We have a glassworks that packs stemmed glasses by hand, and more customers like it waiting. I want a six-axis industrial robot arm with a hollow wrist and a vacuum gripper. It takes a glass off the conveyor and stands it in the carton. The glass weighs 250 g, is 278 mm tall and 58 mm across the mouth, and arrives upright. It has to land within 1 mm, and it must stay held if power or air fails. Later stations get heavier tools, so rate the arm for 16 kg at the tool flange, gripper included, with the load's centre up to 150 mm out from the flange and 100 mm off its axis.

The cells are already laid out for a reach of 1,636 mm from the base axis to the wrist centre, with work all the way round. Half a turn, stretched out and fully loaded, should take no more than 1.5 s. The floor plates have four M20 bolts on a 370 mm square, and the arm with its gripper must stay under 280 kg. We keep our cabinet: three-phase 400 V drives, 24 V, and joint positions over RS-485. Its cables end in a size 24B power plug with six 6-pole modules, a 12-pole M23 data plug and an 8-pole M12 plug for gripper signals. Air comes at 6 bar in a 12 mm hose.

The hall has cardboard dust and glass splinters, and machines get wiped with a damp cloth. Air hoses mustn't hang round the wrist where cartons catch them. If an axis runs past its end, it mustn't tear its cables or hoses. Plan for 400 a year. I'd like to build one for about €16,000 without the cabinet.

# The design

The glass hardly loads this arm; the 16 kg tool does. With the arm level and stretched, I estimate 26 kg for the link arm, 31 for the elbow housing, 19 for the forearm and 8 for the wrist body, at 0.34, 0.70, 1.05 and 1.45 m from the shoulder. The tool's centre is at 1.76 m. The shoulder then holds 9.81 × (26·0.34 + 31·0.70 + 19·1.05 + 8·1.45 + 16·1.76) ≈ 890 N m before anything accelerates.

For reach I put the shoulder 260 mm out from the base axis, the elbow 680 mm further, and the wrist centre 670 mm along and 188 mm across from the elbow. That gives 260 + 680 + √(670² + 188²) = 1,636 mm.

**What has to pass through the middle**

Besides the flange, two axes must leave their centres open. A1 lets the cables up from the base, and A4 lets the air hoses into the forearm. Their motors stand beside the axis and drive hollow reducers through spur gears. At A2 and A3 the motor lies on the axis, which is shorter and needs no extra spur stage, but its input gear blocks the reducer's bore. The cables therefore climb outside the link arm in a 40 mm conduit and arch over the elbow.

A2 gets a cycloidal reducer rated 1,225 N m. One of 600 N m would be overloaded by the 890 N m of weight alone. That size suits A3, which holds about 300 N m. At 121:1 the A2 motor gives 890/121 = 7.4 N m of its rated 12, before losses.

A1 carries no weight in its direction of turning, so the half turn sizes it. The stretched arm has about 162 kg m². At 200°/s, half a turn in 1.5 s leaves 0.6 s each for speeding up and slowing down, which needs 5.8 rad/s², or 940 N m. The drive is rated 980 N m and peaks at 2,450.

At the wrist, the load's centre lies √(385² + 100²) = 398 mm from A5. With the wrist body that makes about 70 N m, against 82 rated at A5 and 135 at A4. A6 holds 157 N × 0.1 m = 16 N m against 25. The fastest motor is A5's: 310°/s through 100:1 is 5,170 rpm, below its 6,000.

**A wrist with a hole in it**

Two 10 mm hoses and one of 8 mm run from a rotary distributor behind the elbow through the forearm and out of the flange. The distributor's rotor turns with A4, so the hoses twist with A6 only. The flange's passage is 58 mm, and a liner narrows it to 55.

A hollow reducer round that passage would be the simple A6 drive. The unit I use at A4 has a 62 mm bore and is 190 mm across, while I want a nose of about 120. I put an 81-tooth ring gear on the flange instead, driven by a 15-tooth pinion in one leg of the wrist body, a 1:3 bevel pair and a toothed belt. The nose comes out at 122 mm. At 50 N m peak the tangential tooth force is 50/0.0506 = 990 N. Over 14 mm of face at module 1.25, with a form factor of 3, that is about 170 MPa at the root, where case-hardened 16MnCr5 endures about 430, and 1,000 of 1,500 on the flanks. The bevel teeth reach about 220 and 1,100, which their maker must confirm.

The price is play. Boring errors in a casting would make the mesh jam or rattle, so the pinion shaft sits in an eccentric sleeve that is turned until the gears run free, then locked. The teeth are cut with 0.08 mm of backlash. At the glass, 86 mm off the axis, that is 0.08 × 86/50.6 = 0.14 mm.

A one-sided forearm would be lighter, but both wrist drives and the whole overhang would sit on one beam. I choose a fork. The far beam carries A5's belt and strain-wave reducer, the near beam carries A6's belt and a second bearing, and the hoses pass between them.

**Castings and the price**

The base doesn't move, so it is cast iron. The moving links are aluminium A356, since iron would weigh 2.7 times as much where the motors have to swing it. All are sand cast round cores and milled on their seats. Closed hollows like the link arm's can't be drawn from a die with steel cores, and welded boxes would need far more fitting per arm. The link's waist is 120 × 111 with crowned flanks. Taken as a box of 120 × 100 with 9 mm walls, it sees 3,060 N m / 119 cm³ ≈ 26 MPa at A2's peak; heat-treated to T6, sand-cast A356 endures about 60.

The €16,000 settles the belt covers. An injection mould at perhaps €30,000 adds €38 to each of a year's 800 covers; a vacuum-forming tool at €3,000 adds €4. One ABS cover shape serves both sides. Shafts, hubs and caps are turned, gears hobbed, and brackets and guards laser-cut, all without dedicated dies. Motors, reducers, bearings, belts and the bevel pair are bought.

**Ends of travel**

Work all round means that A1 has to turn more than once round, ±185°, which a fixed stop can't allow. A lug on the column meets a buffer on a ductile-iron shoe and drags it along a track in the base, 47° from the middle to either end, before it stops. A full-speed overrun brings ½ × 162 × 3.49² ≈ 990 J. A2 and A3 end on polyurethane buffers, A4 on a pin against a plate, and A5 on a 10 mm pin in a track: 178 N m / 0.041 m = 4.3 kN. Without a stop, A6 would go on winding up its hoses if the controller failed. It ends where a 5 mm pin in the flange meets another in the nose cap: 50 N m / 0.0555 m = 0.9 kN. The pins take 14° of its one turn, so the hoses twist 173° each way over about 1,050 mm.

The cables in the base hang in a 990 mm loop that winds and unwinds with A1. Taken wholly as twist, that is 187° a metre, so they are robot cables. The wrist motors' cables wind round a 100 mm hub inside a sheet drum at A4. A board in the base reads the six resolvers and sends the angles over RS-485.

**Holding the glass**

The pad seals on the rim, so the bowl itself becomes the suction cup. At only 0.2 bar below atmosphere, a 55 mm mouth gives 48 N against 2.5 N of weight. The suction valve is open without current, blow-off is shut, and a non-return valve keeps the vacuum when air fails.

**Building and servicing it**

The column goes onto the base with its reducer, then the shoulder drive and link arm. The elbow housing is built aside and screwed on. The wrist's pinion shaft and its bearings are assembled in their sleeve on the bench and slide in as one. Hoses are threaded as the distributor goes on, and cables are laid into open clamps. Each main motor comes out with its gear. The wrist motors slide 6 mm forward to free their belts. Gauge cartridges master A1 to A5, and a pin in a notch masters A6.

**Check against the brief**

- Reach 1,636 mm: met. Work all round: ±185° as drawn; A1's final buffer may take up to 5° of that each way, which must still be checked.
- 16 kg at the stated centre: met for holding torque on every axis; A5 is the tightest, 70 of 82 N m. The life of the wrist's bearings is to be tested.
- Half turn in 1.5 s: met by calculation, with 940 of A1's 2,450 N m peak, before the rotor's own inertia and losses.
- Under 280 kg: met, 251 kg estimated with the gripper.
- Floor bolts, plugs, supply and air: met, with four holes on a 370 mm square, a 24B socket with six 6-pole modules, M23 and M12 sockets with 12 and 8 poles, 400 V motors, 24 V brakes and a 12 mm inlet.
- Glass within 1 mm: to be tested. A6's spur mesh accounts for 0.14 mm.
- Glass into the carton: not shown. The 144 mm suction plate reaches 110 mm from the glass's axis, so I must ask you for the carton's inside size and height.
- Glass held on power or air failure: the valves provide for it; how long the rim stays tight is to be tested, and whether the brakes' jolt tips it off must be worked out.
- Dust, splinters and wiping: gear rooms, base and belt covers have seals or gaskets, but the cable drum and the forearm's motor windows are open, so splinters get in: missed there, and the rest is to be tested. The drum needs seals at its gap and cable openings, and the windows need lids domed over the motors' protruding ends; how warm the motors run behind them is to be measured.
- Air hoses clear of the wrist: met, they run inside it and out through the 55 mm liner. The gripper's electrical conduit still hangs outside and can catch; its 6.1 mm cable must join the hoses, and its twist there be worked out.
- Overrun without torn lines: missed. The pins of A4, A5 and A6 are sized for the drives' torque, not for a blow at speed. The small buffers of A2 and A3 catch only a slow overrun; at speed, limits and brakes must stop them. A1's buffer must take its energy in about 30 mm, which no maker's curve confirms yet, and it is changed after one hit. All six stops must be sized for full speed, with buffers chosen by their makers' energy curves, also ahead of the pins of A4, A5 and A6; the room and travel this costs are still to be worked out.
- €16,000: not costed; quotes for 400 a year must settle it. Sand castings, the shared cover tool, identical wrist motors and a geared A6 without a reducer serve it.

The elbow arch is the other weak spot. I estimate a bend radius of about 66 mm, where the thickest cable, 8.1 mm, needs 61. A moving conduit of this size would rather have about 140, so the arch must be widened with a longer conduit and moved clamps, and its life needs a test.

I haven't drawn the full-speed stops, the seals, the lids, the wider arch and the inner gripper cable in the model below yet. I won't release the arm without them.

design.py (build123d, millimetres) builds the pieces and their assembly, and ends with product, the parts list, where each made piece names the folder of its shop programs. Its other words: bodies: what moves as one, the first standing still; joins: how the copies of a body hold; joints: a tree, each at 0 in the pose drawn; stops: copies that meet at the end of a range; couples: gears, screws, belts and cables; followers: pushed along until they touch; order: each copy with the way it comes from, and how far; show: about six seconds of the product at work; stands: false if it is held, hung or bolted down; mounted: what a wall, door or bench holds; pushed: stays until it is moved on; yearly: how many are made in a year; spec: the ratings, loads, sizes and flows of such a product; drives: what moves each axis; tools: tool points with their payload; harnesses: wires and cables with their ends, holds and runs, cut to length. Part 1 of 6:

FILE: design.py
"""Six-axis hollow-wrist robot, 16 kg, reach 1,636 mm, with a vacuum gripper for stemmed glasses.

Each link's pieces are drawn in that link's frame: x forward or along the link, y to the robot's left, z up.
Round pieces turn about their own z, and their lengths count from the centre of their joint.
"""

import math
from collections import namedtuple
from functools import cache

from build123d import *


# ---------------------------------------------------------------- ways to state a size

Seat = namedtuple("Seat", "name on d top floor cored lead", defaults=[0, 0])  # a round face or recess, milled from top to floor; lead: length of its 30 degree lead-in
Land = namedtuple("Land", "name on box top floor")  # an oblong face, with the 25 radius that the face mill leaves
BackFace = namedtuple("BackFace", "name on d top floor through")  # a face behind a wall, cut through the hole in it
Holes = namedtuple("Holes", "name on spots d top floor kind", defaults=["drilled"])  # drilled, reamed, flat, or one of THREADED
Slots = namedtuple("Slots", "name on spots d top floor travel angle")
Track = namedtuple("Track", "name on sector top floor")  # a curved recess
Sector = namedtuple("Sector", "inside outside start end corner")  # radii and angles; each end lies its corner's radius beyond its angle
Groove = namedtuple("Groove", "surface floor start end")  # turned, from one diameter to another
Motor = namedtuple("Motor", "side length flange spigot pcd screw shaft shaft_length key sockets out")
Cycloid = namedtuple("Cycloid", "od flange pcd screws screw body below above output face output_pcd output_screws output_screw bore")
Gear = namedtuple("Gear", "module teeth shift start end backlash")  # backlash: what this gear's teeth are thinned by
CENTRE = [(0, 0)]
THREADED = {"tapped": None, "fine": 1, "gland": 1.5}  # pitch, unless coarse


def upright(x=0, y=0):
    """An axis along z."""
    return Plane((x, y, 0), x_dir=(1, 0, 0), z_dir=(0, 0, 1))


def across(x=0, z=0):
    """An axis along y."""
    return Plane((x, 0, z), x_dir=(1, 0, 0), z_dir=(0, 1, 0))


def along(y=0, z=0):
    """An axis along x."""
    return Plane((0, y, z), x_dir=(0, 1, 0), z_dir=(1, 0, 0))


def radial(angle, level):
    """An axis square to z, at an angle from x."""
    return Plane((0, 0, level), x_dir=(0, 0, 1), z_dir=(*polar(1, angle), 0))


def polar(r, angle):
    return r * math.cos(math.radians(angle)), r * math.sin(math.radians(angle))


def swung(points, angle):
    """An outline turned about the origin."""
    return [(*tuple(Vector(*p[:2]).rotate(Axis.Z, angle))[:2], *p[2:]) for p in points]


def circle_of(pcd, count, start=0):
    return [polar(pcd / 2, start + 360 * k / count) for k in range(count)]


def corners(u, v):
    return [(u, v), (-u, v), (-u, -v), (u, -v)]


def oblong(u0, u1, v0, v1, r=0):
    return [(u0, v0, r), (u1, v0, r), (u1, v1, r), (u0, v1, r)]


def curved(sector):
    """The outline of a sector."""
    inside, outside, start, end, r = sector
    steps = math.ceil((end - start) / 100)
    half = (end - start) / steps / 2
    outer, inner = [[(*polar(radius / math.cos(math.radians(half)), start + half * (2 * k + 1)), radius) for k in range(steps)] for radius in (outside, inside)]
    return [*swung([(inside, -r, r), (outside, -r, r)], start), *outer, *swung([(outside, r, r), (inside, r, r)], end), *inner[::-1]]


def ring(inside, outside, start, end, edge=0):
    """The profile of a ring, its edges chamfered."""
    if not edge:
        return [(inside, start), (outside, start), (outside, end), (inside, end)]
    hole = [(inside + 2 * edge, end), (inside, end - edge), (inside, start + edge), (inside + 2 * edge, start)] if inside else [(0, end), (0, start)]
    return [hole[-1], (outside - 2 * edge, start), (outside, start + edge), (outside, end - edge), (outside - 2 * edge, end), *hole[:-1]]


# ---------------------------------------------------------------- axes

SHOULDER_OUT, SHOULDER_UP = 260, 675  # A2 from A1 and from the mounting face
LINK = 680  # A2 to A3
ELBOW_UP, FOREARM = 188, 670  # A3 to the A4 line, and along it to A5
HAND = 235  # A5 to the flange
POSE = {"A1": 0, "A2": -86, "A3": 118, "A4": -14, "A5": 82, "A6": 75}
TRAVEL = {"A1": (-185, 185), "A2": (-155, 35), "A3": (-120, 154), "A4": (-165, 165), "A5": (-130, 130),
          "A6": (-83, 263)}  # the conduit and the hoses follow one whole turn, less what the two stop pins take
OVERRUN = 1  # degrees from each end of the travel to its hard stop
MASTERED = {"A1": -23, "A2": -135, "A3": 0, "A4": 0, "A5": 0, "A6": 45}  # where each gauge pin drops into its hole
STOCK = 3  # machining allowance of the castings
DRAFT = 1.5
TIGHT = 0.03  # interference of a press fit
SNUG = 0.015  # of a small bearing in an aluminium housing
THIN = 0.01  # of a thin-section ring, which passes nearly all of it on to its raceway
LIGHT = 0.005  # of an outer ring that is pushed home
SHRUNK = 0.07  # of a large ring that holds by its fit alone
FIRM = 0.09  # of plastic rings and caps
PUSH_IN = 0.02  # of a stem in a push-in fitting; collet and seal are not drawn
PLAY = 0.05  # clearance of a spigot
LEAD, O_RING_LEAD, LEAD_SLOPE = 1, 2, math.tan(math.radians(30))
DOWEL_FIT = 0.01  # m6

# ---------------------------------------------------------------- drives

# angled sockets: (across the motor, behind its flange, diameter, axis above the motor) for power and for the resolver
LARGE_MOTOR = Motor(130, 205, 14, 110, 145, 8, 24, 40, 8, ((0, 145, 28, 17), (0, 187, 22, 17)), (0, -1, 0))
SHOULDER_MOTOR = LARGE_MOTOR._replace(sockets=((-15, 180, 28, 17), (16, 180, 22, 17)), out=(0, 0, -1))
ELBOW_MOTOR = Motor(100, 236, 12, 95, 115, 8, 19, 40, 6, ((16, 222, 28, 17), (16, 222, 22, 52)), (0, 0, 1))
ROLL_MOTOR = Motor(80, 150, 10, 70, 90, 5, 16, 40, 5, ((0, 100, 22, 17), (0, 132, 16, 17)), (0, 1, 0))
WRIST_MOTOR = Motor(60, 170, 8, 50, 70, 4, 11, 36, 4, ((0, 143, 20, 17), (0, 162, 15, 17)), (0, -1, 0))

A1_GEAR = Cycloid(250, 22, 233, 14, 10, 199, 28, 32, 180, 41, 130, 9, 12, 70)
A2_GEAR = Cycloid(222, 22, 204, 16, 10, 184, 22, 36, 160, 44, 120, 15, 10, 30)
A3_GEAR = Cycloid(184, 18, 168, 16, 8, 152, 20, 30, 130, 38, 90, 12, 8, 24)
A1_SEAT, A2_SEAT, A3_SEAT, A4_SEAT, A5_SEAT = 484, -106, -140, 108, 104  # where each reducer's flange lies
A1_FACE, A2_FACE, A3_FACE = A1_SEAT - A1_GEAR.face, A2_SEAT - A2_GEAR.face, A3_SEAT - A3_GEAR.face  # and its output
A4_FACE, A5_FACE = 134, 68
A1_MOTOR_FACE, A2_MOTOR_FACE, A3_MOTOR_FACE, A4_MOTOR_FACE = 564, -16, -62, 14

CENTRE_GEAR, A1_PINION_TEETH = Gear(2, 96, 0, 523, 537, 0.05), Gear(2, 28, 0, 522, 538, 0.05)
CENTRE_BEARINGS = (504, 540)  # of the centre gear, in the carrier and in the column
A4_WHEEL_TEETH, A4_PINION_TEETH = Gear(1.25, 80, 0, 48, 64, 0.04), Gear(1.25, 50, 0, 49, 63, 0.04)
# The play of A6 is set at assembly: the spur pair's by turning the eccentric leg sleeve, and the bevel pair's with shims
RING_TEETH, A6_PINION_TEETH = Gear(1.25, 81, -0.3, 168, 182, 0.04), Gear(1.25, 15, 0.3, 168, 184, 0.04)
BEVEL_MODULE, BEVEL_PINION, BEVEL_WHEEL, BEVEL_FACE, BEVEL_BACKLASH = 1, 15, 45, 8, 0.015
SHIM = 0.5  # as drawn; each is picked to suit
BELT_PITCH, BELT_WIDTH, BELT_CENTRES = 5, 10, 383.8  # T5 belts, 880 and 940 long
MOTOR_PULLEY, A5_PULLEY, A6_PULLEY = 20, 25, 48
A1_RATIO, A2_RATIO, A3_RATIO, A4_RATIO, A5_RATIO = 36.75, 121, 121, 50, 80


def centres(a, b):
    return a.module * (a.teeth + b.teeth) / 2


A1_MOTOR_X = -centres(CENTRE_GEAR, A1_PINION_TEETH)
A4_MOTOR_Z = ELBOW_UP - centres(A4_WHEEL_TEETH, A4_PINION_TEETH)
LEG_Y = -centres(RING_TEETH, A6_PINION_TEETH)
WRIST_MOTOR_Z = 64
BELT_SLANT = math.degrees(math.asin(WRIST_MOTOR_Z / BELT_CENTRES))
WRIST_MOTOR_X = FOREARM - polar(BELT_CENTRES, BELT_SLANT)[0]

A4_OD, A4_FLANGE, A4_BODY, A4_BACK, A4_OUTPUT, A4_BORE, A4_INPUT = 190, 12, 160, 70, 104, 62, 84  # hollow strain-wave unit
A4_CASE_SPOTS, A4_OUTPUT_SPOTS, A4_INPUT_SPOTS = circle_of(176, 12, 15), circle_of(85, 8, 22.5), circle_of(75, 6)
A5_OD, A5_FLANGE, A5_BODY, A5_OUTPUT, A5_CUP_FLOOR = 104, 7, 85, 64, 80  # strain-wave unit
A5_CASE_SPOTS, A5_OUTPUT_SPOTS = circle_of(95, 10), circle_of(42, 8, 22.5)

A1_AXIS, A1_MOTOR_AXIS = upright(), upright(A1_MOTOR_X)
A2_AXIS = across(SHOULDER_OUT, SHOULDER_UP)  # in the column
A4_AXIS, A4_MOTOR_AXIS = along(0, ELBOW_UP), along(0, A4_MOTOR_Z)  # in the arm housing
A5_AXIS = across(FOREARM)  # in the forearm
LEG_AXIS = along(LEG_Y)  # in the swing body


def case_spots(gear):
    return circle_of(gear.pcd, gear.screws, 180 / gear.screws)


def output_spots(gear):
    return circle_of(gear.output_pcd, gear.output_screws)


def dowel_spots(gear):
    return circle_of(gear.output_pcd, 3, 180 / gear.output_screws)


def motor_spots(motor):
    return circle_of(motor.pcd, 4, 45)


CONDUIT, CLAMP_PITCH, CLAMP_HALF, CLAMP_WIDTH = 40, 60, 24, 20  # two-part clamp for corrugated conduit of size 40, IEC 61386: 40 outside, 30 inside
PLUG_THREAD, TAPER_PLUG, BUFFER = 10, 12, 28
LARGE_BUFFER, LARGE_BUFFER_D, LARGE_BUFFER_FLAT = 50, 36, 24  # for A1: length, diameter, flat of its end
GAUGE_THREAD, GAUGE_REACH, GAUGE_PIN = 8, 31, 3  # reach: from a mastering cartridge's seat to the face of the next link
CARRIER_DOWEL, CARRIER_DOWEL_LENGTH = 8, 24  # slotted spring pins, which give by what the holes in hub and carrier differ


def gauge_holes(axis, seat, through):
    """A mastering cartridge's thread, and the way for its sleeve."""
    return [Holes("gauge", axis, CENTRE, GAUGE_THREAD, seat, seat + math.copysign(10, through - seat), "tapped"), Holes("gauge sleeve", axis, CENTRE, 6.8, seat, through)]


def gauge_seat(axis, seat):
    """The spot face under a mastering cartridge."""
    return Holes("gauge seat", axis, CENTRE, 20, seat + STOCK, seat, "flat")


def reference_hole(axis, face, way):
    """The hole in the next link that a gauge pin drops into."""
    return Holes("mastering reference", axis, CENTRE, GAUGE_PIN, face, face + 4 * way)


# ---------------------------------------------------------------- base

FOOT, FOOT_THICK, FOOT_PAD, ANCHOR_SQUARE = 470, 26, 52, 370
BASE_TOP, BASE_RIM, BASE_ROOT, BASE_WALL, DECK = 446, 356, 404, 9, 420
ANCHOR_SPOTS, ANCHOR_SEAT = corners(ANCHOR_SQUARE / 2, ANCHOR_SQUARE / 2), FOOT_THICK - 2
LOCATING_SPOTS = corners(150, ANCHOR_SQUARE / 2) + corners(ANCHOR_SQUARE / 2, 150)
BOX_BACK, BOX_WIDE, BOX_HIGH = -310, 260, 240  # connector box
PANEL_AXIS = along(0, 122)
PANEL_SPOTS, PANEL_WINDOW = [*corners(108, 102), (0, 108), (0, -108)], oblong(-104, 104, -94, 94, 20)
PANEL_REBATE, PANEL_GASKET, PANEL_SQUEEZED = oblong(-112, 112, -101, 101, 25), 6, 4  # one core forms the face and its rebate; the panel bears on iron, and squeezes a foam frame by a third
BASE_CLAMP_X, BASE_CLAMP_Y, BASE_CLAMP_SEAT = -95, -70, 260  # the cable set hangs from a bridge inside, clear of the floor
BASE_EARTH_X = -285  # for the earth conductor from the cabinet
BASE_FLOOR, BASE_FLOOR_Z, BASE_FLOOR_SPOTS = 422, (5.5, 7), circle_of(408, 4, 45)  # a sheet that closes the base under the cable set's loop
A1_GAUGE_R, A1_GAUGE_TURN, BOSS_TURN = 197, 29, 6
BASE_BOSS = swung(oblong(160, 206, -45, 45, 10), BOSS_TURN)  # under the column's front lugs
OIL_WAY_TURN, OIL_WAY_R, OIL_WAY_Z, OIL_PLUG_R = 60, 78, BASE_TOP - 12, BASE_RIM / 2  # the A1 reducer drains through its carrier and the deck to a plug in the rim
OIL_HOLE_AXIS, OIL_WAY_AXIS = upright(*polar(OIL_WAY_R, OIL_WAY_TURN)), radial(OIL_WAY_TURN, OIL_WAY_Z)
OIL_HOLE, OIL_RING, THIN_CORD, THIN_SQUEEZED = 6, 10, 2, 1.5
# A1 turns more than once round, so the column's lug drags a shoe along a track to its end, and a keeper holds the shoe's tail down
DRAG_STOP, DRAG_TRAVEL, DRAG_FLOOR, DRAG_HIGH, DRAG_PLAY = Sector(115, 164, 150, 210, 10), 47, BASE_TOP - 24, 60, 0.2
DRAG_TRACK = Sector(DRAG_STOP.inside - DRAG_PLAY, DRAG_STOP.outside + DRAG_PLAY, DRAG_STOP.start - DRAG_TRAVEL, DRAG_STOP.end + DRAG_TRAVEL, DRAG_STOP.corner)
DRAG_BED = Sector(82, 180, DRAG_TRACK.start - 7, DRAG_TRACK.end + 7, 12)  # the deck is thicker under the track
DRAG_TROUGH = DRAG_TRACK._replace(inside=DRAG_TRACK.inside + STOCK, outside=DRAG_TRACK.outside - STOCK, corner=DRAG_TRACK.corner - STOCK)  # as cast
DRAG_BUFFER_R, DRAG_BUFFER_Z, DRAG_BUFFER_TURN = 145, 465, 21
KEEPER, KEEPER_Z, KEEPER_SPOTS = Sector(94, 126.5, 150, 210, 10), (BASE_TOP - 6, BASE_TOP + 4), [polar(106, 180 + angle) for angle in (-27, -9, 9, 27)]
KEEPER_SEAT, DRAG_SHOE_TOP = KEEPER_Z[1] - 4.5, KEEPER_Z[0] - 0.3
KEEPER_CUTS = [Holes("screw heads", A1_AXIS, KEEPER_SPOTS, 15, KEEPER_Z[1], KEEPER_SEAT, "flat"), Holes("screws", A1_AXIS, KEEPER_SPOTS, 8.5, KEEPER_SEAT, KEEPER_Z[0])]


def buffer_face(r, angle, way, level, reach=LARGE_BUFFER / 2):
    """The seat of a buffer that touches the circle r at that angle, so far from its seat; it points the way the angles rise (1) or fall (-1)."""
    return Plane((*swung([(r, -way * reach)], angle)[0], level), x_dir=(0, 0, 1), z_dir=(*polar(way, angle + 90), 0))


def buffer_lead(r):
    """Degrees before that angle at which a radial face first meets the buffer; it stands square on it at half its length."""
    return math.degrees(math.atan2(LARGE_BUFFER / 2, r - LARGE_BUFFER_FLAT / 2))


def buffer_thread(face, d=8):
    return Holes("buffer thread", face, CENTRE, d, 0, -2 * d - 2, "tapped")


DRAG_FACES = [buffer_face(DRAG_BUFFER_R, 180 + way * DRAG_BUFFER_TURN, way, DRAG_BUFFER_Z) for way in (-1, 1)]
DRAG_POST_SIDE = swung([(r, LARGE_BUFFER / 2, 1) for r in (127, 162)], 180 - DRAG_BUFFER_TURN)
DRAG_POST = DRAG_POST_SIDE + [(x, -y, r) for x, y, r in DRAG_POST_SIDE[::-1]]  # between the two buffers
BASE_CUTS = [
    *[Seat("foot pad", upright(*spot), FOOT_PAD + 3, -STOCK, 0) for spot in ANCHOR_SPOTS],
    Seat("recess for the floor", A1_AXIS, BASE_FLOOR + 2, STOCK, BASE_FLOOR_Z[1], 384),
    Holes("anchor holes", A1_AXIS, ANCHOR_SPOTS, 24, 0, FOOT_THICK),
    Holes("locating holes", A1_AXIS, LOCATING_SPOTS, 8, STOCK, FOOT_THICK + 1, "reamed"),
    *[BackFace("washer seat", upright(*spot), 39, FOOT_THICK, ANCHOR_SEAT, 24) for spot in ANCHOR_SPOTS],
    Seat("deck", A1_AXIS, BASE_RIM + 4, BASE_TOP + STOCK, BASE_TOP, 84),
    Seat("boss", upright(*polar(190, BOSS_TURN)), 104, BASE_TOP + STOCK, BASE_TOP),
    Track("drag stop's track", A1_AXIS, DRAG_TRACK, BASE_TOP, DRAG_FLOOR),
    Track("middle of the track", A1_AXIS, DRAG_TRACK._replace(inside=DRAG_TRACK.inside + 12, outside=DRAG_TRACK.outside - 12), DRAG_FLOOR + STOCK, DRAG_FLOOR),
    Track("keeper's seat", A1_AXIS, Sector(KEEPER.inside - 0.5, KEEPER.outside + 0.5, KEEPER.start - 0.3, KEEPER.end + 0.3, KEEPER.corner), BASE_TOP, KEEPER_Z[0]),
    Holes("keeper screws", A1_AXIS, KEEPER_SPOTS, 8, KEEPER_Z[0], KEEPER_Z[0] - 17, "tapped"),
    reference_hole(upright(*polar(A1_GAUGE_R, A1_GAUGE_TURN + MASTERED["A1"])), BASE_TOP, -1),
    Seat("A1 carrier pilot", A1_AXIS, A1_GEAR.output + PLAY, BASE_TOP, A1_FACE, 84, LEAD),
    Seat("cable way", A1_AXIS, 90, A1_FACE, DECK - STOCK - 1, 84),
    BackFace("screw seat", A1_AXIS, 152, DECK - STOCK, DECK, 90),
    Holes("A1 carrier screws", A1_AXIS, output_spots(A1_GEAR), 13.5, A1_FACE, DECK - STOCK),
    Holes("O-ring recess", OIL_HOLE_AXIS, CENTRE, OIL_RING + 2 * THIN_CORD, A1_FACE, A1_FACE - THIN_SQUEEZED, "flat"),
    Holes("oil hole", OIL_HOLE_AXIS, CENTRE, OIL_HOLE, A1_FACE - THIN_SQUEEZED, OIL_WAY_Z),
]
BASE_JIG_HOLES = [
    Holes("panel screws", PANEL_AXIS, PANEL_SPOTS, 6, BOX_BACK, BOX_BACK + 14, "tapped"),
    Holes("cable clamp", upright(BASE_CLAMP_X, BASE_CLAMP_Y), circle_of(CLAMP_PITCH, 2, 90), 6, BASE_CLAMP_SEAT, BASE_CLAMP_SEAT + 17, "tapped"),
    Holes("earth screw", upright(BASE_EARTH_X), CENTRE, 8, BOX_HIGH, BOX_HIGH - 14, "tapped"),
    Holes("floor screws", A1_AXIS, BASE_FLOOR_SPOTS, 5, BASE_FLOOR_Z[1], BASE_FLOOR_Z[1] + 10, "tapped"),
    Holes("oil way", OIL_WAY_AXIS, CENTRE, 10.5, OIL_PLUG_R + 2, OIL_WAY_R - 4),
    Holes("A1 drain plug", OIL_WAY_AXIS, CENTRE, TAPER_PLUG, OIL_PLUG_R + 2, OIL_PLUG_R - 13, "gland"),
]

# ---------------------------------------------------------------- rotating column

SKIRT, TABLE_TOP = 449, A1_MOTOR_FACE
TURNTABLE = [(0, SKIRT - 50), (368, SKIRT - 50), (354, 492, 20), (280, 514, 40), (246, TABLE_TOP - 6, 20), (0, TABLE_TOP - 6)]
DRUM = [(0, A2_SEAT - STOCK), (A2_GEAR.od, A2_SEAT - STOCK), (A2_GEAR.od + 2, -68, 3), (258, -68, 8), (260, -20, 160), (238, 28, 14), (0, 28)]
MOTOR_WELL = [(0, A2_MOTOR_FACE + STOCK), (216, A2_MOTOR_FACE + STOCK, 10), (218, 24), (222, 28), (0, 28)]
NECK = [(484, 20, 166, -84, 60, 60), (525, 40, 176, -72, 36, 40), (566, 66, 256, -64, 20, 22), (650, 96, 300, -62, 10, 16), (752, 172, 300, -60, 2, 14)]  # z, x0, x1, y0, y1, corner
NECK_HOLLOW = [(120, 528, 10), (152, 528, 12), (186, 564, 9), (146, 610, 60), (130, 646, 9), (110, 646, 9), (86, 572, 9), (120, 556, 12)]  # closed all round
VENT, NECK_VENT = 32, (across(132, 582), 14, 20)  # a core hole: axis, seat, depth
SKIRT_HOLLOW = [(0, 440), (339, 440), (336, 485, 6), (262, 500, 8), (A1_GEAR.od + 2, A1_SEAT - STOCK), (0, A1_SEAT - STOCK)]
LUG_TOP, HOLD_R = 482, 196
REAR_LUGS = (150, 210)
# direction, outline seen from above, top, radius of the edges, radius of the blend
TABLE_LUGS = [(A1_GAUGE_TURN, [(120, -34), (217, -22, 16), (217, 19, 16), (120, 44)], 510, 12, 10),
              (-22, [(130, -84), (199, -52, 16), (192, 56, 16), (130, 66)], LUG_TOP + 8, 13, 10),
              (BOSS_TURN, [(150, -56), (210, -38, 12), (206, 60, 12), (150, 60)], LUG_TOP, 9, 8),
              *[(angle, [(150, -30), (210, -13, 10), (210, 13, 10), (150, 30)], LUG_TOP, 6, 10) for angle in REAR_LUGS]]
HOLD_SPOTS = [polar(HOLD_R, angle) for angle in (BOSS_TURN - 7, BOSS_TURN + 8, *REAR_LUGS)]
A1_LUG_SIDE = [polar(r, 180 + DRAG_TRAVEL - DRAG_BUFFER_TURN - buffer_lead(DRAG_BUFFER_R) - TRAVEL["A1"][1] - OVERRUN) for r in (129, 173)]
A1_LUG = A1_LUG_SIDE + [(x, -y) for x, y in A1_LUG_SIDE[::-1]]  # inside the skirt
A2_HORN, A2_HORN_TIP = 161, -116  # the link arm's horn, from A2
A2_GAUGE_AXIS = across(*[centre + out for centre, out in zip((SHOULDER_OUT, SHOULDER_UP), polar(A2_HORN, -MASTERED["A2"]))])
GAUGE_EAR, GAUGE_EAR_THICK = [(-56, -28, 5), (18, -13, 11), (18, 13, 11), (-56, 28, 5)], 26  # round a cartridge
EYE_Y, EYE_SEAT = -12, SHOULDER_UP + 130
COLUMN_CLAMP_AXIS, COLUMN_CLAMP_SEAT, COLUMN_CLIP_AT = upright(12, -170).rotated((0, 0, 42)), 522, (-12, 100)
CLAMP_BOSS = [(COLUMN_CLAMP_SEAT, -41, 54, -14, 14, 13), (450, -30, 54, 8, 50, 13)]  # z, x0, x1, y0, y1, corner
A1_PLUG_AT, COLUMN_EARTH_AT, A2_PLUG_SPOTS, BLOCK_SPOTS = (24, 72), (-30, 64), circle_of(160, 2, 90), [(-24, -65), (24, -65)]
HOOD, HOOD_SPOTS = 114, circle_of(105, 3, 90)  # it closes the top of the cable tube
OIL_LEVEL_AXIS, MOTOR_PAD = along(0, 530), 68  # A1 is filled from above until oil stands at a plug behind its motor, and wets the centre gear's teeth
A1_GAUGE_AXIS, A1_GAUGE_SEAT, A2_GAUGE_SEAT = upright(*polar(A1_GAUGE_R, A1_GAUGE_TURN)), BASE_TOP + GAUGE_REACH, A2_HORN_TIP + GAUGE_REACH
COLUMN_CUTS = [
    Seat("skirt", A1_AXIS, 454, SKIRT - STOCK, SKIRT, 330),
    Seat("A1 flange seat", A1_AXIS, A1_GEAR.od + 4, A1_SEAT - STOCK, A1_SEAT, 193),
    Seat("A1 case pilot", A1_AXIS, A1_GEAR.body + PLAY, A1_SEAT, 515, 193, O_RING_LEAD),
    Seat("centre gear bearing", A1_AXIS, 100 - THIN, CENTRE_BEARINGS[1], CENTRE_BEARINGS[1] + 10, 82, LEAD),
    Seat("relief for the inner ring", A1_AXIS, 93, CENTRE_BEARINGS[1] + 4, CENTRE_BEARINGS[1] + 11, 82),
    Holes("A1 case screws", A1_AXIS, case_spots(A1_GEAR), 10, A1_SEAT, A1_SEAT + 21, "tapped"),
    Seat("A1 motor face", A1_MOTOR_AXIS, 190, TABLE_TOP + STOCK, TABLE_TOP, 76),
    Seat("top face", upright(-24), 170, TABLE_TOP + STOCK, TABLE_TOP),
    Seat("clip pad", upright(4, 86), 110, TABLE_TOP + STOCK, TABLE_TOP),
    Seat("block pad", upright(0, -50), 104, TABLE_TOP + STOCK, TABLE_TOP),
    Seat("A1 motor pilot", A1_MOTOR_AXIS, LARGE_MOTOR.spigot + PLAY, TABLE_TOP, TABLE_TOP - 4, 76, LEAD),
    Seat("cable tube seal", A1_AXIS, 90, TABLE_TOP, TABLE_TOP - 10, 82, LEAD),
    Holes("A1 motor screws", A1_MOTOR_AXIS, motor_spots(LARGE_MOTOR), 8, TABLE_TOP, TABLE_TOP - 14, "tapped"),
    Holes("cable clip", A1_AXIS, [COLUMN_CLIP_AT], 6, TABLE_TOP, TABLE_TOP - 16, "tapped"),
    Holes("earth screw", A1_AXIS, [COLUMN_EARTH_AT], 6, TABLE_TOP, TABLE_TOP - 13, "tapped"),
    Holes("A1 oil plug", A1_AXIS, [A1_PLUG_AT], PLUG_THREAD, TABLE_TOP, 538, "fine"),
    Holes("clamp block", A1_AXIS, BLOCK_SPOTS, 6, TABLE_TOP, TABLE_TOP - 16, "tapped"),
    gauge_seat(A1_GAUGE_AXIS, A1_GAUGE_SEAT),
    Seat("eye seat", upright(SHOULDER_OUT, EYE_Y), 44, EYE_SEAT + STOCK, EYE_SEAT),
    Holes("lifting eye", upright(SHOULDER_OUT, EYE_Y), CENTRE, 12, EYE_SEAT, EYE_SEAT - 23.5, "tapped"),
    Seat("A2 flange seat", A2_AXIS, A2_GEAR.od + 4, A2_SEAT - STOCK, A2_SEAT, 178),
    Seat("A2 case pilot", A2_AXIS, A2_GEAR.body + PLAY, A2_SEAT, A2_SEAT + A2_GEAR.below + 2, 178, O_RING_LEAD),
    Holes("A2 case screws", A2_AXIS, case_spots(A2_GEAR), 10, A2_SEAT, A2_SEAT + 21, "tapped"),
    Seat("A2 motor face", A2_AXIS, 182, A2_MOTOR_FACE + STOCK, A2_MOTOR_FACE, 56),
    Seat("A2 motor pilot", A2_AXIS, LARGE_MOTOR.spigot + PLAY, A2_MOTOR_FACE, A2_MOTOR_FACE - 4, 56, LEAD),
    Seat("A2 input seal", A2_AXIS, 62, A2_MOTOR_FACE - 4, A2_MOTOR_FACE - 14, 56, LEAD),
    Holes("A2 motor screws", A2_AXIS, motor_spots(LARGE_MOTOR), 8, A2_MOTOR_FACE, A2_MOTOR_FACE - 14, "tapped"),
    Holes("A2 oil plugs", A2_AXIS, A2_PLUG_SPOTS, PLUG_THREAD, A2_MOTOR_FACE, -44, "fine"),
    gauge_seat(A2_GAUGE_AXIS, A2_GAUGE_SEAT),
]
COLUMN_HOLD_HOLES = [Holes("fixture holes", A1_AXIS, HOLD_SPOTS, 7, SKIRT - STOCK, LUG_TOP + 1)]
COLUMN_JIG_HOLES = [*gauge_holes(A1_GAUGE_AXIS, A1_GAUGE_SEAT, SKIRT), *gauge_holes(A2_GAUGE_AXIS, A2_GAUGE_SEAT, A2_GAUGE_SEAT - GAUGE_EAR_THICK),
                    Holes("clamp screws", COLUMN_CLAMP_AXIS, circle_of(CLAMP_PITCH, 2), 6, COLUMN_CLAMP_SEAT, COLUMN_CLAMP_SEAT - 14, "tapped"),
                    Holes("hood screws", A1_AXIS, HOOD_SPOTS, 4, TABLE_TOP, TABLE_TOP - 8.5, "tapped"),
                    Holes("A1 level plug", OIL_LEVEL_AXIS, CENTRE, TAPER_PLUG, A1_MOTOR_X - MOTOR_PAD, A1_MOTOR_X - MOTOR_PAD + 17, "gland")]

# ---------------------------------------------------------------- link arm

LINK_INNER, LINK_PARTING, LINK_WALL = -179, -183, 9  # its flat side, and where it is deepest
LINK_FOOT, LINK_HEAD, LINK_WAIST = 96, 73, 60  # radii at A2 and A3, half depth between
LINK_FOOT_TAPER, LINK_HEAD_TAPER = 9, 5
LINK_CROWN = [(-160, 2.5), (LINK_PARTING, 0), (-200, 0.6), (-250, 3.5), (-310, 11)]  # y, and how far its flanks fall away there
LINK_CLAMP_SEAT = -290
LINK_BOW = [(-110, -217), (130, -283, 400), (280, LINK_CLAMP_SEAT, 400), (426, LINK_CLAMP_SEAT, 30), (454, -300, 50), (770, -192)]  # its outer side
LINK_NECK = [(-110, -169), (110, -169, 120), (150, LINK_INNER, 120), (590, LINK_INNER, 90), (625, -171, 90), (770, -171)]  # its inner side swells into both hubs
LINK_EDGES = (12, 5)  # radii of the outer and inner edges
LINK_SCOOP, LINK_SCOOP_R = [(465, -297), (640, -224)], 64  # a flute in the outer side, which runs into the A3 pocket
LINK_HUBS = [(0, A2_GEAR, A2_FACE), (LINK, A3_GEAR, A3_FACE)]
LINK_POCKETS, POCKET_RIM = [(0, 156, -192), (LINK, 114, -197)], 3  # place, diameter, floor
HORN_NOSE = 14
LINK_HORNS = [(A2_HORN, A2_HORN_TIP - HORN_NOSE), (568, -157)]  # where the buffers of A2 and A3 sit
HORN_HALF, HUB_RELIEF = 22, 62
HUB_O_RING, CORD, CORD_SQUEEZED = 67, 3, 2.3  # between each carrier and its hub, inside the screws
BUFFER_SEAT = HORN_HALF + 0.4
# The column's stop for the rear buffer, seen from the link arm as it leans right back
A2_STOP, A2_STOP_THICK = [(30, -34, 6), (140, -34, 20), (177, -100, 30), (177, -146, 6), (136, -146, 6), (128, -122, 10), (106, -104, 10), (30, -104, 6)], 50
A2_STOP_FACE = Pos(SHOULDER_OUT, 0, SHOULDER_UP) * Rot(0, TRAVEL["A2"][0] - OVERRUN, 0) * Pos(0, 0, BUFFER_SEAT + BUFFER)
# Forward, a heel behind the link arm's hub meets the buffer of a steel wedge on the reducer's flange; a dowel takes the blow, and two of the case's screws hold it down
FRONT_BUFFER_R, FRONT_BUFFER_TURN, FRONT_STOP_END = 109, 238, 290
FRONT_STOP_BACK, FRONT_STOP_THICK, FRONT_STOP_SUNK, STOP_DOWEL, STOP_DOWEL_LENGTH = A2_SEAT - A2_GEAR.flange, 38, 18, 10, 40
FRONT_STOP = [*swung([(r, BUFFER, 2) for r in (91, 123)], FRONT_BUFFER_TURN), (*polar(125, 266), 30), (*polar(111, FRONT_STOP_END), 4), (*polar(95, FRONT_STOP_END), 2), (*polar(100.5, 271), 84)]
FRONT_STOP_TOP, FRONT_STOP_SPOTS, STOP_DOWEL_SPOTS = FRONT_STOP_BACK - FRONT_STOP_THICK, case_spots(A2_GEAR)[11:13], [polar(A2_GEAR.pcd / 2, 270)]
FRONT_STOP_FACE = buffer_face(FRONT_BUFFER_R, FRONT_BUFFER_TURN, -1, FRONT_STOP_BACK - 25, BUFFER)
FRONT_STOP_CUTS = [*[Slots("screw head", upright(), [(u + polar(5, way)[0], v + polar(5, way)[1])], 17, FRONT_STOP_TOP, FRONT_STOP_TOP + FRONT_STOP_SUNK, 10, way)
                     for (u, v), way in zip(FRONT_STOP_SPOTS, (FRONT_BUFFER_TURN - 180, 100))],
                   Holes("dowel", upright(), STOP_DOWEL_SPOTS, STOP_DOWEL, FRONT_STOP_BACK, FRONT_STOP_BACK - STOP_DOWEL_LENGTH / 2, "reamed")]
FRONT_STOP_HOLES = [Holes("screws", upright(), FRONT_STOP_SPOTS, 11, FRONT_STOP_TOP + FRONT_STOP_SUNK, FRONT_STOP_BACK + 4), buffer_thread(FRONT_STOP_FACE, 6)]
LINK_HEEL = swung([(84, 0), (77, -38), (50, -68), (52, -72), (116, -12, 10), (116, 0, 3)], FRONT_BUFFER_TURN - TRAVEL["A2"][1] - OVERRUN)
LINK_CLAMPS = {"lower": (326, 0, 10), "upper": (392, -20, 30)}  # x, z, and how far each aims the conduit forward
LINK_CLIP_AT, LINK_CLIP_AIM = (358, -44), 5
LINK_HOLLOW = [(90, LINK_INNER - LINK_WALL + 1), (90, -310), (290, -310), (304, -269), (470, -269), (LINK - 70, -226), (LINK - 70, LINK_INNER - LINK_WALL + 1)]  # it leaves more wall under the clamps and the flute
CORE_HOLES, CORE_HOLE = (280, 460), 60
DRAIN_PLUGS = [(x, floor + 5) for x, _, floor in LINK_POCKETS]
LINK_SPOT_FACES = [Seat("drain plug seat", across(x), 20, seat - 2, seat) for x, seat in DRAIN_PLUGS]
LINK_CUTS = [
    Seat("A2 hub face", across(), 184, A2_FACE + 4 + STOCK, A2_FACE + 4, HUB_RELIEF),
    Seat("A2 carrier pilot", across(), A2_GEAR.output + PLAY, A2_FACE + 4, A2_FACE, HUB_RELIEF, LEAD),
    Seat("A3 hub face", across(LINK), 146, A3_FACE + 4 + STOCK, A3_FACE + 4, HUB_RELIEF),
    Seat("A3 carrier pilot", across(LINK), A3_GEAR.output + PLAY, A3_FACE + 4, A3_FACE, HUB_RELIEF, LEAD),
    *[Seat("O-ring recess", across(x), HUB_O_RING + 2 * CORD, face, face - CORD_SQUEEZED, HUB_RELIEF) for x, face in ((0, A2_FACE), (LINK, A3_FACE))],
    *[Seat("core plug", across(x), CORE_HOLE, LINK_INNER, LINK_INNER - 7, CORE_HOLE - 6, LEAD) for x in CORE_HOLES],
    *[Seat("horn tip", across(x), 44, y + HORN_NOSE + STOCK, y + HORN_NOSE) for x, y in LINK_HORNS],
    Holes("A2 carrier screws", across(), output_spots(A2_GEAR), 11, A2_FACE, LINK_POCKETS[0][2]),
    Holes("A3 carrier screws", across(LINK), output_spots(A3_GEAR), 9, A3_FACE, LINK_POCKETS[1][2]),
    *[Seat("screw seat", across(x), d - 7, floor, floor + 2, HUB_RELIEF) for x, d, floor in LINK_POCKETS],
    *[Holes("oil drain", across(x), CENTRE, PLUG_THREAD, seat, face + 2, "fine") for (x, seat), face in zip(DRAIN_PLUGS, (A2_FACE, A3_FACE))],
    *[Holes("carrier dowels", across(x), dowel_spots(gear), CARRIER_DOWEL, face, floor, "reamed") for (x, gear, face), (*_, floor) in zip(LINK_HUBS, LINK_POCKETS)],
    *[reference_hole(across(x), y + HORN_NOSE, -1) for x, y in LINK_HORNS],
    *[Holes("buffer threads", upright(), LINK_HORNS, 6, way * (HORN_HALF + 1), way * (HORN_HALF - 15), "tapped") for way in (-1, 1)],
    Holes("hose clip", across(*LINK_CLIP_AT), CENTRE, 6, LINK_CLAMP_SEAT, LINK_CLAMP_SEAT + 11, "tapped"),
    *[Holes("clamp screws", across(x, z), circle_of(CLAMP_PITCH, 2, 90 + aim), 6, LINK_CLAMP_SEAT, LINK_CLAMP_SEAT + 14, "tapped") for x, z, aim in LINK_CLAMPS.values()],
]

# ---------------------------------------------------------------- arm housing

HOUSING_FRONT, DRUM_BORE, DRUM_SHEET, DRUM_POLE_X = 96, 198, 1.5, 102
HOUSING_SECTIONS = {  # x: the outline in y and z
    HOUSING_FRONT: [(0, 294), (-75, 264), (-112, 200), (-130, 135), (-134, 75), (-118, 22), (-76, 26), (-44, 54), (30, 60), (82, 112), (106, 188), (75, 263)],
    55: [(0, 292), (-74, 262), (-112, 199), (-131, 135), (-136, 75), (-118, 22), (-76, 26), (-44, 54), (32, 58), (80, 112), (103, 188), (73, 261)],
    12: [(-2, 276), (-66, 249), (-105, 194), (-129, 133), (-136, 74), (-118, 22), (-76, 26), (-44, 54), (34, 58), (72, 112), (88, 186), (61, 250)],
    -25: [(-36, 216), (-72, 200), (-101, 163), (-122, 118), (-132, 70), (-118, 22), (-78, 24), (-52, 50), (-14, 70), (8, 112), (14, 160), (-2, 200)],
    -66: [(-90, 56), (-104, 55), (-114, 50), (-120, 42), (-122, 30), (-112, 16), (-90, 14), (-76, 20), (-70, 28), (-68, 38), (-71, 47), (-78, 53)],
}
HOUSING_WALL = 12
HOUSING_PAD = [(-133, 32, 8), (-92, 32, 8), (-56, 100, 8), (-92, 176, 8), (-126, 154, 16)]
PAD_FACE, PAD_SCREW_AT = 110, (-112, 138)
# A wedge on the pad aims the conduit forward, so that it arches over the elbow in a bow that is wide enough for all of A3
ARM_CLAMP_FACE, ARM_CLAMP_WEDGE = Plane((124, -126, 79), x_dir=(0, 0, -1), z_dir=(*polar(1, 45), 0)), [(100, -102), (133, -135, 3), (124, -143, 4), (100, -142, 4)]
A3_HORN, A3_GAUGE_SEAT = LINK - LINK_HORNS[1][0], LINK_HORNS[1][1] + HORN_NOSE + GAUGE_REACH
A3_GAUGE_AXIS = across(*polar(A3_HORN, 180 + MASTERED["A3"]))
A3_LUG_SIDES = [swung([(r, way * (BUFFER_SEAT + BUFFER), 5) for r in (66, 121)], 180 + end + way * OVERRUN) for end, way in zip(TRAVEL["A3"], (-1, 1))]  # each square to the buffer that meets it
A3_LUG = [*A3_LUG_SIDES[1], (122, 20, 5), (PAD_FACE - 1, 25, 5), *A3_LUG_SIDES[0][::-1]]
GEAR_ROOM, PINION_ROOM, GEAR_ROOM_WALL = 112, 72, 7  # close round the A4 gears
VENTS = [(across(-8, 130), -63, 18), (across(54, ELBOW_UP), 99, 16)]  # the hollow's core holes: axis, seat, depth
A3_PLUG_SPOTS, A4_PLUG_SPOTS, PLATE_SPOTS = circle_of(128, 2, 0), [polar(50, 90), polar(50, 210)], [(62, -22), (62, 22)]
HOUSING_CUTS = [
    Seat("A3 flange seat", across(), A3_GEAR.od + 4, A3_SEAT - STOCK, A3_SEAT, 146),
    Seat("A3 case pilot", across(), A3_GEAR.body + PLAY, A3_SEAT, A3_SEAT + A3_GEAR.below + 2, 146, O_RING_LEAD),
    Holes("A3 case screws", across(), case_spots(A3_GEAR), 8, A3_SEAT, A3_SEAT + 20, "tapped"),
    Land("A3 motor face", across(), (-90, 90, -ELBOW_MOTOR.side / 2 - 1, 90), A3_MOTOR_FACE + STOCK, A3_MOTOR_FACE),
    Seat("A3 motor pilot", across(), ELBOW_MOTOR.spigot + PLAY, A3_MOTOR_FACE, A3_MOTOR_FACE - 4, 46, LEAD),
    Seat("A3 input seal", across(), 52, A3_MOTOR_FACE - 4, A3_MOTOR_FACE - 14, 46, LEAD),
    Holes("A3 motor screws", across(), motor_spots(ELBOW_MOTOR), 8, A3_MOTOR_FACE, A3_MOTOR_FACE - 16, "tapped"),
    Holes("A3 oil plugs", across(), A3_PLUG_SPOTS, PLUG_THREAD, A3_MOTOR_FACE, -90, "fine"),
    gauge_seat(A3_GAUGE_AXIS, A3_GAUGE_SEAT),
    Seat("A4 flange seat", A4_AXIS, DRUM_BORE + 4, A4_SEAT + STOCK, A4_SEAT, 154),
    Seat("A4 case pilot", A4_AXIS, A4_BODY + PLAY, A4_SEAT, A4_BACK - 1, 154, LEAD),
    Holes("A4 case screws", A4_AXIS, A4_CASE_SPOTS, 6, A4_SEAT, A4_SEAT - 17, "tapped"),
    Holes("spare thread", along(*PAD_SCREW_AT), CENTRE, 8, PAD_FACE, PAD_FACE - 12, "tapped"),
    Seat("rear face", along(42, 188), 172, A4_MOTOR_FACE - STOCK, A4_MOTOR_FACE),
    Seat("seal face", A4_AXIS, 122, A4_MOTOR_FACE - STOCK, A4_MOTOR_FACE, 68),
    Seat("A4 motor face", A4_MOTOR_AXIS, 112, A4_MOTOR_FACE - STOCK, A4_MOTOR_FACE, 64),
    Seat("A4 motor pilot", A4_MOTOR_AXIS, ROLL_MOTOR.spigot + PLAY, A4_MOTOR_FACE, 31, 64, LEAD),
    Seat("hose tube seal", A4_AXIS, 80, A4_MOTOR_FACE, A4_MOTOR_FACE + 8, 68, LEAD),
    Holes("A4 motor screws", A4_MOTOR_AXIS, motor_spots(ROLL_MOTOR), 5, A4_MOTOR_FACE, A4_MOTOR_FACE + 11.5, "tapped"),
    Holes("A4 grease plugs", A4_AXIS, A4_PLUG_SPOTS, PLUG_THREAD, A4_MOTOR_FACE, 32, "fine"),
    Holes("equipment plate", A4_AXIS, PLATE_SPOTS, 8, A4_MOTOR_FACE, A4_MOTOR_FACE + 14, "tapped"),
]
HOUSING_JIG_HOLES = [Holes("drum screw", upright(DRUM_POLE_X), CENTRE, 5, ELBOW_UP + way * DRUM_BORE / 2, ELBOW_UP + way * (DRUM_BORE / 2 - 11), "tapped") for way in (1, -1)]
HOUSING_JIG_HOLES += [*gauge_holes(A3_GAUGE_AXIS, A3_GAUGE_SEAT, A3_GAUGE_SEAT - GAUGE_EAR_THICK), Holes("clamp screws", ARM_CLAMP_FACE, circle_of(CLAMP_PITCH, 2), 6, 0, -14, "tapped")]

# ---------------------------------------------------------------- forearm; the far beam is the near one turned half round A4

ROOT, ROOT_WALL, CROTCH = 228, 246, 484
# x, half width, half height at the beams and at the belly, radius of the belly and of the far shoulder
FOREARM_SECTIONS = [(240, 99, 97, 97, 96, 96), (350, 99, 95, 98, 94, 76), (430, 98, 81, 92, 88, 46), (560, 97, 55, 80, 76, 22)]
MOTOR_ROOM = [(ROOT_WALL + STOCK, 85, 78, 80, 78, 76), (CROTCH - 12, 87, 63, 76, 72, 30)]
CROTCH_OUTLINE, CROTCH_EDGE = [(CROTCH, -120), (800, -120), (800, 120), (556, 120), (540, 82, 12), (CROTCH, 78, 22)], 6
NEAR_GUSSET = [(CROTCH - 10, -70, 5), (548, -94, 4), (548, -102.5, 4), (CROTCH - 10, -102.5, 4)]  # behind the near beam
WINDOW_SILL, WINDOW_END, FRAME_WIDE, FRAME_HIGH = 17, 402, 12, 5  # each motor's window, and the rim that frames it
NEAR_RIM, FAR_RIM, NEAR_INNER, FAR_INNER = 110, 122, 93, 96
BELT_ROOM, MOTOR_WALL = 7, 22  # from a rim down to the belt room's floor, and to the motor's face
COVER_END, COVER_HIGH, COVER_WALL = 56, 28, 2.5
COVER_POSTS = [(258, 54), (598, 12)]
COVER_GROOVE, COVER_STANDOFF = 2.8, 30
BRACKET_SEAT, BRACKET_PAD, BRACKET_SPOTS = 104, (350, -95), [(337, -95), (363, -95)]
FOREARM_LUG_X, FOREARM_LUG_Y, A5_GAUGE_R, A5_GAUGE_SEAT = 756, 110, 71, 117
A5_STOP_R, A5_STOP_PIN, STOP_PIN_LENGTH = 41, 10, 24  # a pin in the near beam runs in a track in the swing body
FUNNEL_SEAT, FUNNEL_BORE, FUNNEL_LIP = CROTCH - 2, 102, 112
DRAIN_AXIS, DRAIN_SEAT = Plane((454, -22, -40), x_dir=(0, 1, 0), z_dir=Vector(1, 0, 0).rotate(Axis.Y, 72)), 46
LOOP_CLIP_R, LOOP_START, LOOP_END, LOOP_LEAN, LOOP_CORE = 88, 285, 120, 33, 100  # the clips at the ends of the cable loop, the first aimed along a tangent to the hub inside it
CABLE_HOLE, CABLE_HOLE_AT = 28, (-70, 10)
BELT_TAKE_UP, BELT_EASE = 2, 6  # each motor slides back to tension its belt, and forward until the belt passes over the pulleys' flanges


def beam_outline(inset=0):
    """The near beam and its cover, in x and z."""
    r = COVER_END - inset
    return [(236 + inset, -8 + inset, 26 - inset), (490, -8 + inset, 200 + inset), (646, -r, 90 - inset), (FOREARM + r, -r, r), (FOREARM + r, r, r),
            (565, r, 300 + inset), (350, 100 - inset, 200 - inset), (236 + inset, 100 - inset, 26 - inset)]

def wrist_motor_cuts(way, rim):
    """A motor's mount, slotted to tension its belt, and the cover's posts. way: -1 near, 1 far."""
    axis, floor, face = across(WRIST_MOTOR_X, -way * WRIST_MOTOR_Z), way * (rim - BELT_ROOM - 4), way * (rim - MOTOR_WALL)
    travel, slant = BELT_TAKE_UP + BELT_EASE, -way * BELT_SLANT
    middle, forward = [axis.shift_origin(axis.from_local_coords(polar(shift, slant))) for shift in (BELT_EASE - travel / 2, BELT_EASE - BELT_TAKE_UP)]
    cuts = [Slots("motor screw seats", middle, motor_spots(WRIST_MOTOR), 10.5, floor + 4 * way, floor, travel, slant),
            Slots("motor pilot", middle, CENTRE, WRIST_MOTOR.spigot + 0.1, floor + 4 * way, face - 4 * way, travel, slant),
            Slots("motor screws", middle, motor_spots(WRIST_MOTOR), 4.5, floor, face - way, travel, slant),
            *[BackFace("motor face", place, 84, face - way * 2 * STOCK, face, WRIST_MOTOR.spigot) for place in (axis, forward)]]
    for (x, z), low in zip(COVER_POSTS, (0, COVER_GROOVE)):
        top = way * (rim + COVER_HIGH - COVER_WALL - low - COVER_STANDOFF)
        cuts += [Holes("cover post", across(x, -way * z), CENTRE, 13, top + 2 * way, top, "flat"), Holes("standoff", across(x, -way * z), CENTRE, 5, top, top - 11.5 * way, "tapped")]
    return cuts


NEAR_BEARING = -NEAR_RIM + BELT_ROOM  # outer face of the swing body's near bearing
FOREARM_CUTS = [
    *wrist_motor_cuts(-1, NEAR_RIM),
    Seat("near bearing", A5_AXIS, 65 - THIN, NEAR_BEARING, NEAR_BEARING + 8, 58, LEAD),  # deeper than the ring: the reducer alone locates the swing body
    Holes("A5 stop pin", A5_AXIS, [(A5_STOP_R, 0)], A5_STOP_PIN - TIGHT + DOWEL_FIT, -NEAR_RIM, 1 - NEAR_INNER, "reamed"),
    *wrist_motor_cuts(1, FAR_RIM),
    Seat("A5 flange seat", A5_AXIS, A5_OD + 1, FAR_RIM, A5_SEAT, 79),
    Seat("A5 case pilot", A5_AXIS, A5_BODY + PLAY, A5_SEAT, 88, 79, LEAD),
    Holes("gauge seat", across(FOREARM + A5_GAUGE_R), CENTRE, 16, FOREARM_LUG_Y + 10, A5_GAUGE_SEAT, "flat"),
    *gauge_holes(across(FOREARM + A5_GAUGE_R), A5_GAUGE_SEAT, FAR_INNER),
    Holes("A5 case screws", A5_AXIS, A5_CASE_SPOTS, 4, A5_SEAT, A5_SEAT - 9.5, "tapped"),
    Seat("root face", along(), 206, ROOT - STOCK, ROOT, 64),
    Seat("hub pilot", along(), LOOP_CORE + PLAY, ROOT, ROOT + 3, 64, LEAD),
    Holes("hub screws", along(), A4_OUTPUT_SPOTS, 9, ROOT + 3, ROOT_WALL + STOCK),
    Holes("cable clip", along(), [polar(LOOP_CLIP_R, LOOP_END)], 6, ROOT, ROOT + 13, "tapped"),
    Seat("funnel seat", along(), FUNNEL_LIP + 2, CROTCH + 4, FUNNEL_SEAT, FUNNEL_BORE - 6),
    Seat("funnel bore", along(), FUNNEL_BORE, FUNNEL_SEAT, CROTCH - 13, FUNNEL_BORE - 6),
    BackFace("hub screw seat", along(), 102, ROOT_WALL + STOCK, ROOT_WALL, 63),
    Seat("bracket pad", upright(*BRACKET_PAD), 56, BRACKET_SEAT + STOCK, BRACKET_SEAT),
    Holes("bracket screws", upright(), BRACKET_SPOTS, 6, BRACKET_SEAT, BRACKET_SEAT - 15, "tapped"),
]
FOREARM_JIG_HOLES = [Holes("spare thread", along(FOREARM_LUG_Y), CENTRE, 5, FOREARM_LUG_X, FOREARM_LUG_X - 7, "tapped")]

# ---------------------------------------------------------------- swing body

NEAR_CHEEK, FAR_CHEEK, CHEEK = (-91, -33), (40, 86), 102
LEG, NOSE, NOSE_BACK, NOSE_FACE = 56, 122, 143, 220
FAR_LEG = [(10, -47, 5), (70, -30, 120), (176, -22, 16), (176, 22, 16), (70, 30, 120), (10, 47, 5)]
NOSE_FLAT = [(NOSE_BACK - 4, 51), (180, 62), (NOSE_BACK - 4, 62)]  # above and below, between the legs
CHEEK_MARKS = (147, 155)  # two ribs on the near cheek's rim
TRUNNION_SPOTS, NOSE_SPOTS = circle_of(41, 4, 45), circle_of(113, 8, 22.5)
LEG_PLUG_X, LEG_PLUG_SEAT, HUB_PLUG_SEAT = 127, -90, -52
CHEEK_PLUG_Y, CHEEK_PLUG_SEAT = 58, 53
NOSE_PLUG_X, NOSE_PLUG_SEAT = 190, 59.5
A5_TRACK = Sector(A5_STOP_R - A5_STOP_PIN / 2 - 0.5, A5_STOP_R + A5_STOP_PIN / 2 + 0.5, TRAVEL["A5"][0] - OVERRUN, TRAVEL["A5"][1] + OVERRUN, A5_STOP_PIN / 2)
CROSS_BEARINGS, LEG_BEARINGS, FLANGE_BEARINGS, A5_BEARINGS = (-111, -94), (22, 150), (154, 200), (61, 107.5)  # the low face of each
BEVEL_SHOULDER, LEG_SHOULDER, NEEDLE_END = CROSS_BEARINGS[1] + 7, LEG_BEARINGS[0] + 8, LEG_BEARINGS[1] + 16
# The pinion shaft and its bearings slide in as one, in a sleeve whose two lands lie off their axis: 30 degrees of it move the pinion 0.1 to or from the ring gear
ECCENTRIC, LEG_HEAD, LEG_TOE, LEG_HEAD_END, LEG_SET_SCREWS_AT = 0.2, 38, 25, LEG_SHOULDER + 4, (46, 141)
LEG_SLEEVE_AXIS = along(LEG_Y, ECCENTRIC)
SWING_CUTS = [
    Seat("nose face", along(), NOSE + 4, NOSE_FACE + STOCK, NOSE_FACE, 99),
    Seat("gear room and nose cap pilot", along(), 105, NOSE_FACE, 166, 76, LEAD),
    Seat("rear flange bearing", along(), 90 - THIN, 166, FLANGE_BEARINGS[0] - SHIM, 76, LEAD),
    Holes("nose cap screws", along(), NOSE_SPOTS, 3, NOSE_FACE, NOSE_FACE - 8, "tapped"),
    Seat("trunnion face", across(), 56, NEAR_CHEEK[0] - STOCK, NEAR_CHEEK[0]),
    Seat("trunnion pilot", across(), 32, NEAR_CHEEK[0], BEVEL_SHOULDER + SHIM, 0, LEAD),
    Seat("bevel pinion's way", across(), 24, BEVEL_SHOULDER + SHIM, -77),
    Track("A5 stop track", across(), A5_TRACK, NEAR_CHEEK[0], NEAR_CHEEK[0] + 6),
    Holes("trunnion screws", across(), TRUNNION_SPOTS, 4, NEAR_CHEEK[0], NEAR_CHEEK[0] + 7.5, "tapped"),
    Seat("grease plug seat", across(LEG_PLUG_X), 24, LEG_PLUG_SEAT - 2, LEG_PLUG_SEAT),
    Holes("A6 grease plug", across(LEG_PLUG_X), CENTRE, PLUG_THREAD, LEG_PLUG_SEAT, -69, "fine"),
    Seat("A5 reducer recess", across(), A5_BODY + 3, FAR_CHEEK[1], A5_FACE + 2),
    Seat("A5 output pilot", across(), A5_OUTPUT + PLAY, A5_FACE + 2, A5_FACE, 0, LEAD / 2),
    Seat("A5 tail bearing", across(), 22 - THIN, A5_FACE, A5_BEARINGS[0] - 0.5, 0, LEAD),
    reference_hole(across(A5_GAUGE_R), A5_GAUGE_SEAT - GAUGE_REACH, -1),
    Holes("nose plug seat", across(NOSE_PLUG_X), CENTRE, 16, NOSE / 2, NOSE_PLUG_SEAT, "flat"),
    Holes("nose grease plug", across(NOSE_PLUG_X), CENTRE, PLUG_THREAD, NOSE_PLUG_SEAT, 49, "fine"),
    Holes("grease room", across(), CENTRE, 19, A5_BEARINGS[0] - 0.5, 50, "flat"),
    Holes("A5 output screws", across(), A5_OUTPUT_SPOTS, 6, A5_FACE, A5_FACE - 15, "tapped"),
    Seat("hub plug face", LEG_AXIS, 60, HUB_PLUG_SEAT - STOCK, HUB_PLUG_SEAT),
    Seat("bevel room bore", LEG_AXIS, 48, HUB_PLUG_SEAT, 18, 0, LEAD),
    Seat("bore for the sleeve's head", LEG_SLEEVE_AXIS, LEG_HEAD, 18, LEG_HEAD_END + SHIM),
    Holes("leg bore", LEG_SLEEVE_AXIS, CENTRE, 26.5, LEG_HEAD_END + SHIM, LEG_BEARINGS[1] + 1, "flat"),
    Holes("pinion room", LEG_SLEEVE_AXIS, CENTRE, 23.5, LEG_BEARINGS[1] + 1, 187, "flat"),
    Holes("seat for the sleeve's toe", LEG_SLEEVE_AXIS, CENTRE, LEG_TOE, LEG_BEARINGS[1] + 1, NEEDLE_END + 1.5, "reamed"),
    Seat("A5 plug seat", upright(0, CHEEK_PLUG_Y), 24, CHEEK_PLUG_SEAT + 2, CHEEK_PLUG_SEAT),
    Holes("A5 grease plug", upright(0, CHEEK_PLUG_Y), CENTRE, PLUG_THREAD, CHEEK_PLUG_SEAT, 42, "fine"),
    Holes("A5 grease way", upright(0, CHEEK_PLUG_Y), CENTRE, 5, CHEEK_PLUG_SEAT, 6),
]
SWING_JIG_HOLES = [Holes("sleeve's set screws", upright(0, LEG_Y), [(x, 0) for x in LEG_SET_SCREWS_AT], 6, -LEG / 2 - 1, -10.5, "tapped")]

# ---------------------------------------------------------------- turned pieces: outlines of (diameter, length)


def tip(gear):
    return gear.module * (gear.teeth + 2 + 2 * gear.shift)


def pinion_blank(gear, hub, hub_end, motor):
    """A pinion with its hub toward the motor; it slides on over the key, and a set screw holds it."""
    way = math.copysign(1, hub_end - gear.start)
    face, back = (gear.start, gear.end)[::int(way)]
    return [(motor.shaft, face), (tip(gear), face), (tip(gear), back), (hub, back), (hub, hub_end - way), (hub - 2, hub_end), (motor.shaft + 1, hub_end), (motor.shaft, hub_end - way / 2)]


def set_screw_hole(d, level, outside, inside):
    return [Holes("set screw", across(0, level), CENTRE, d, outside / 2, inside / 2 - 3, "tapped")]


TUBE_SEAT, TUBE_TRACK = A1_GEAR.bore + SHRUNK, 68  # the seal's track is smaller than the press seat, and passes the carrier untouched
CABLE_TUBE = [(60, A1_FACE - 6, 6), (78, A1_FACE - 6), (78, A1_FACE), (TUBE_SEAT, A1_FACE), (TUBE_SEAT, CENTRE_BEARINGS[0]), (TUBE_TRACK, CENTRE_BEARINGS[0] + 2),
              (TUBE_TRACK, TABLE_TOP + 1), (63.5, TABLE_TOP + 6), (61, TABLE_TOP + 6), (60, TABLE_TOP + 5.5)]
HOOD_RIM, HOOD_ROOF, HOOD_TOP, HOOD_RING, GROMMET = TABLE_TOP + 5, TABLE_TOP + 7, TABLE_TOP + 9, 92, 50
CABLE_HOOD = [(GROMMET, HOOD_ROOF), (74, HOOD_ROOF), (74, TABLE_TOP + THIN_SQUEEZED), (HOOD_RING + 2 * THIN_CORD, TABLE_TOP + THIN_SQUEEZED), (HOOD_RING + 2 * THIN_CORD, TABLE_TOP), (HOOD, TABLE_TOP),
              (HOOD, HOOD_RIM), (84, HOOD_RIM), (84, HOOD_TOP, 1), (GROMMET, HOOD_TOP)]
CABLE_HOOD_HOLES = [Holes("screws", upright(), HOOD_SPOTS, 4.5, HOOD_RIM, TABLE_TOP - 2)]
A1_PINION_HUB, A4_PINION_HUB = 40, 30
A1_PINION = pinion_blank(A1_PINION_TEETH, A1_PINION_HUB, TABLE_TOP - 6, LARGE_MOTOR)
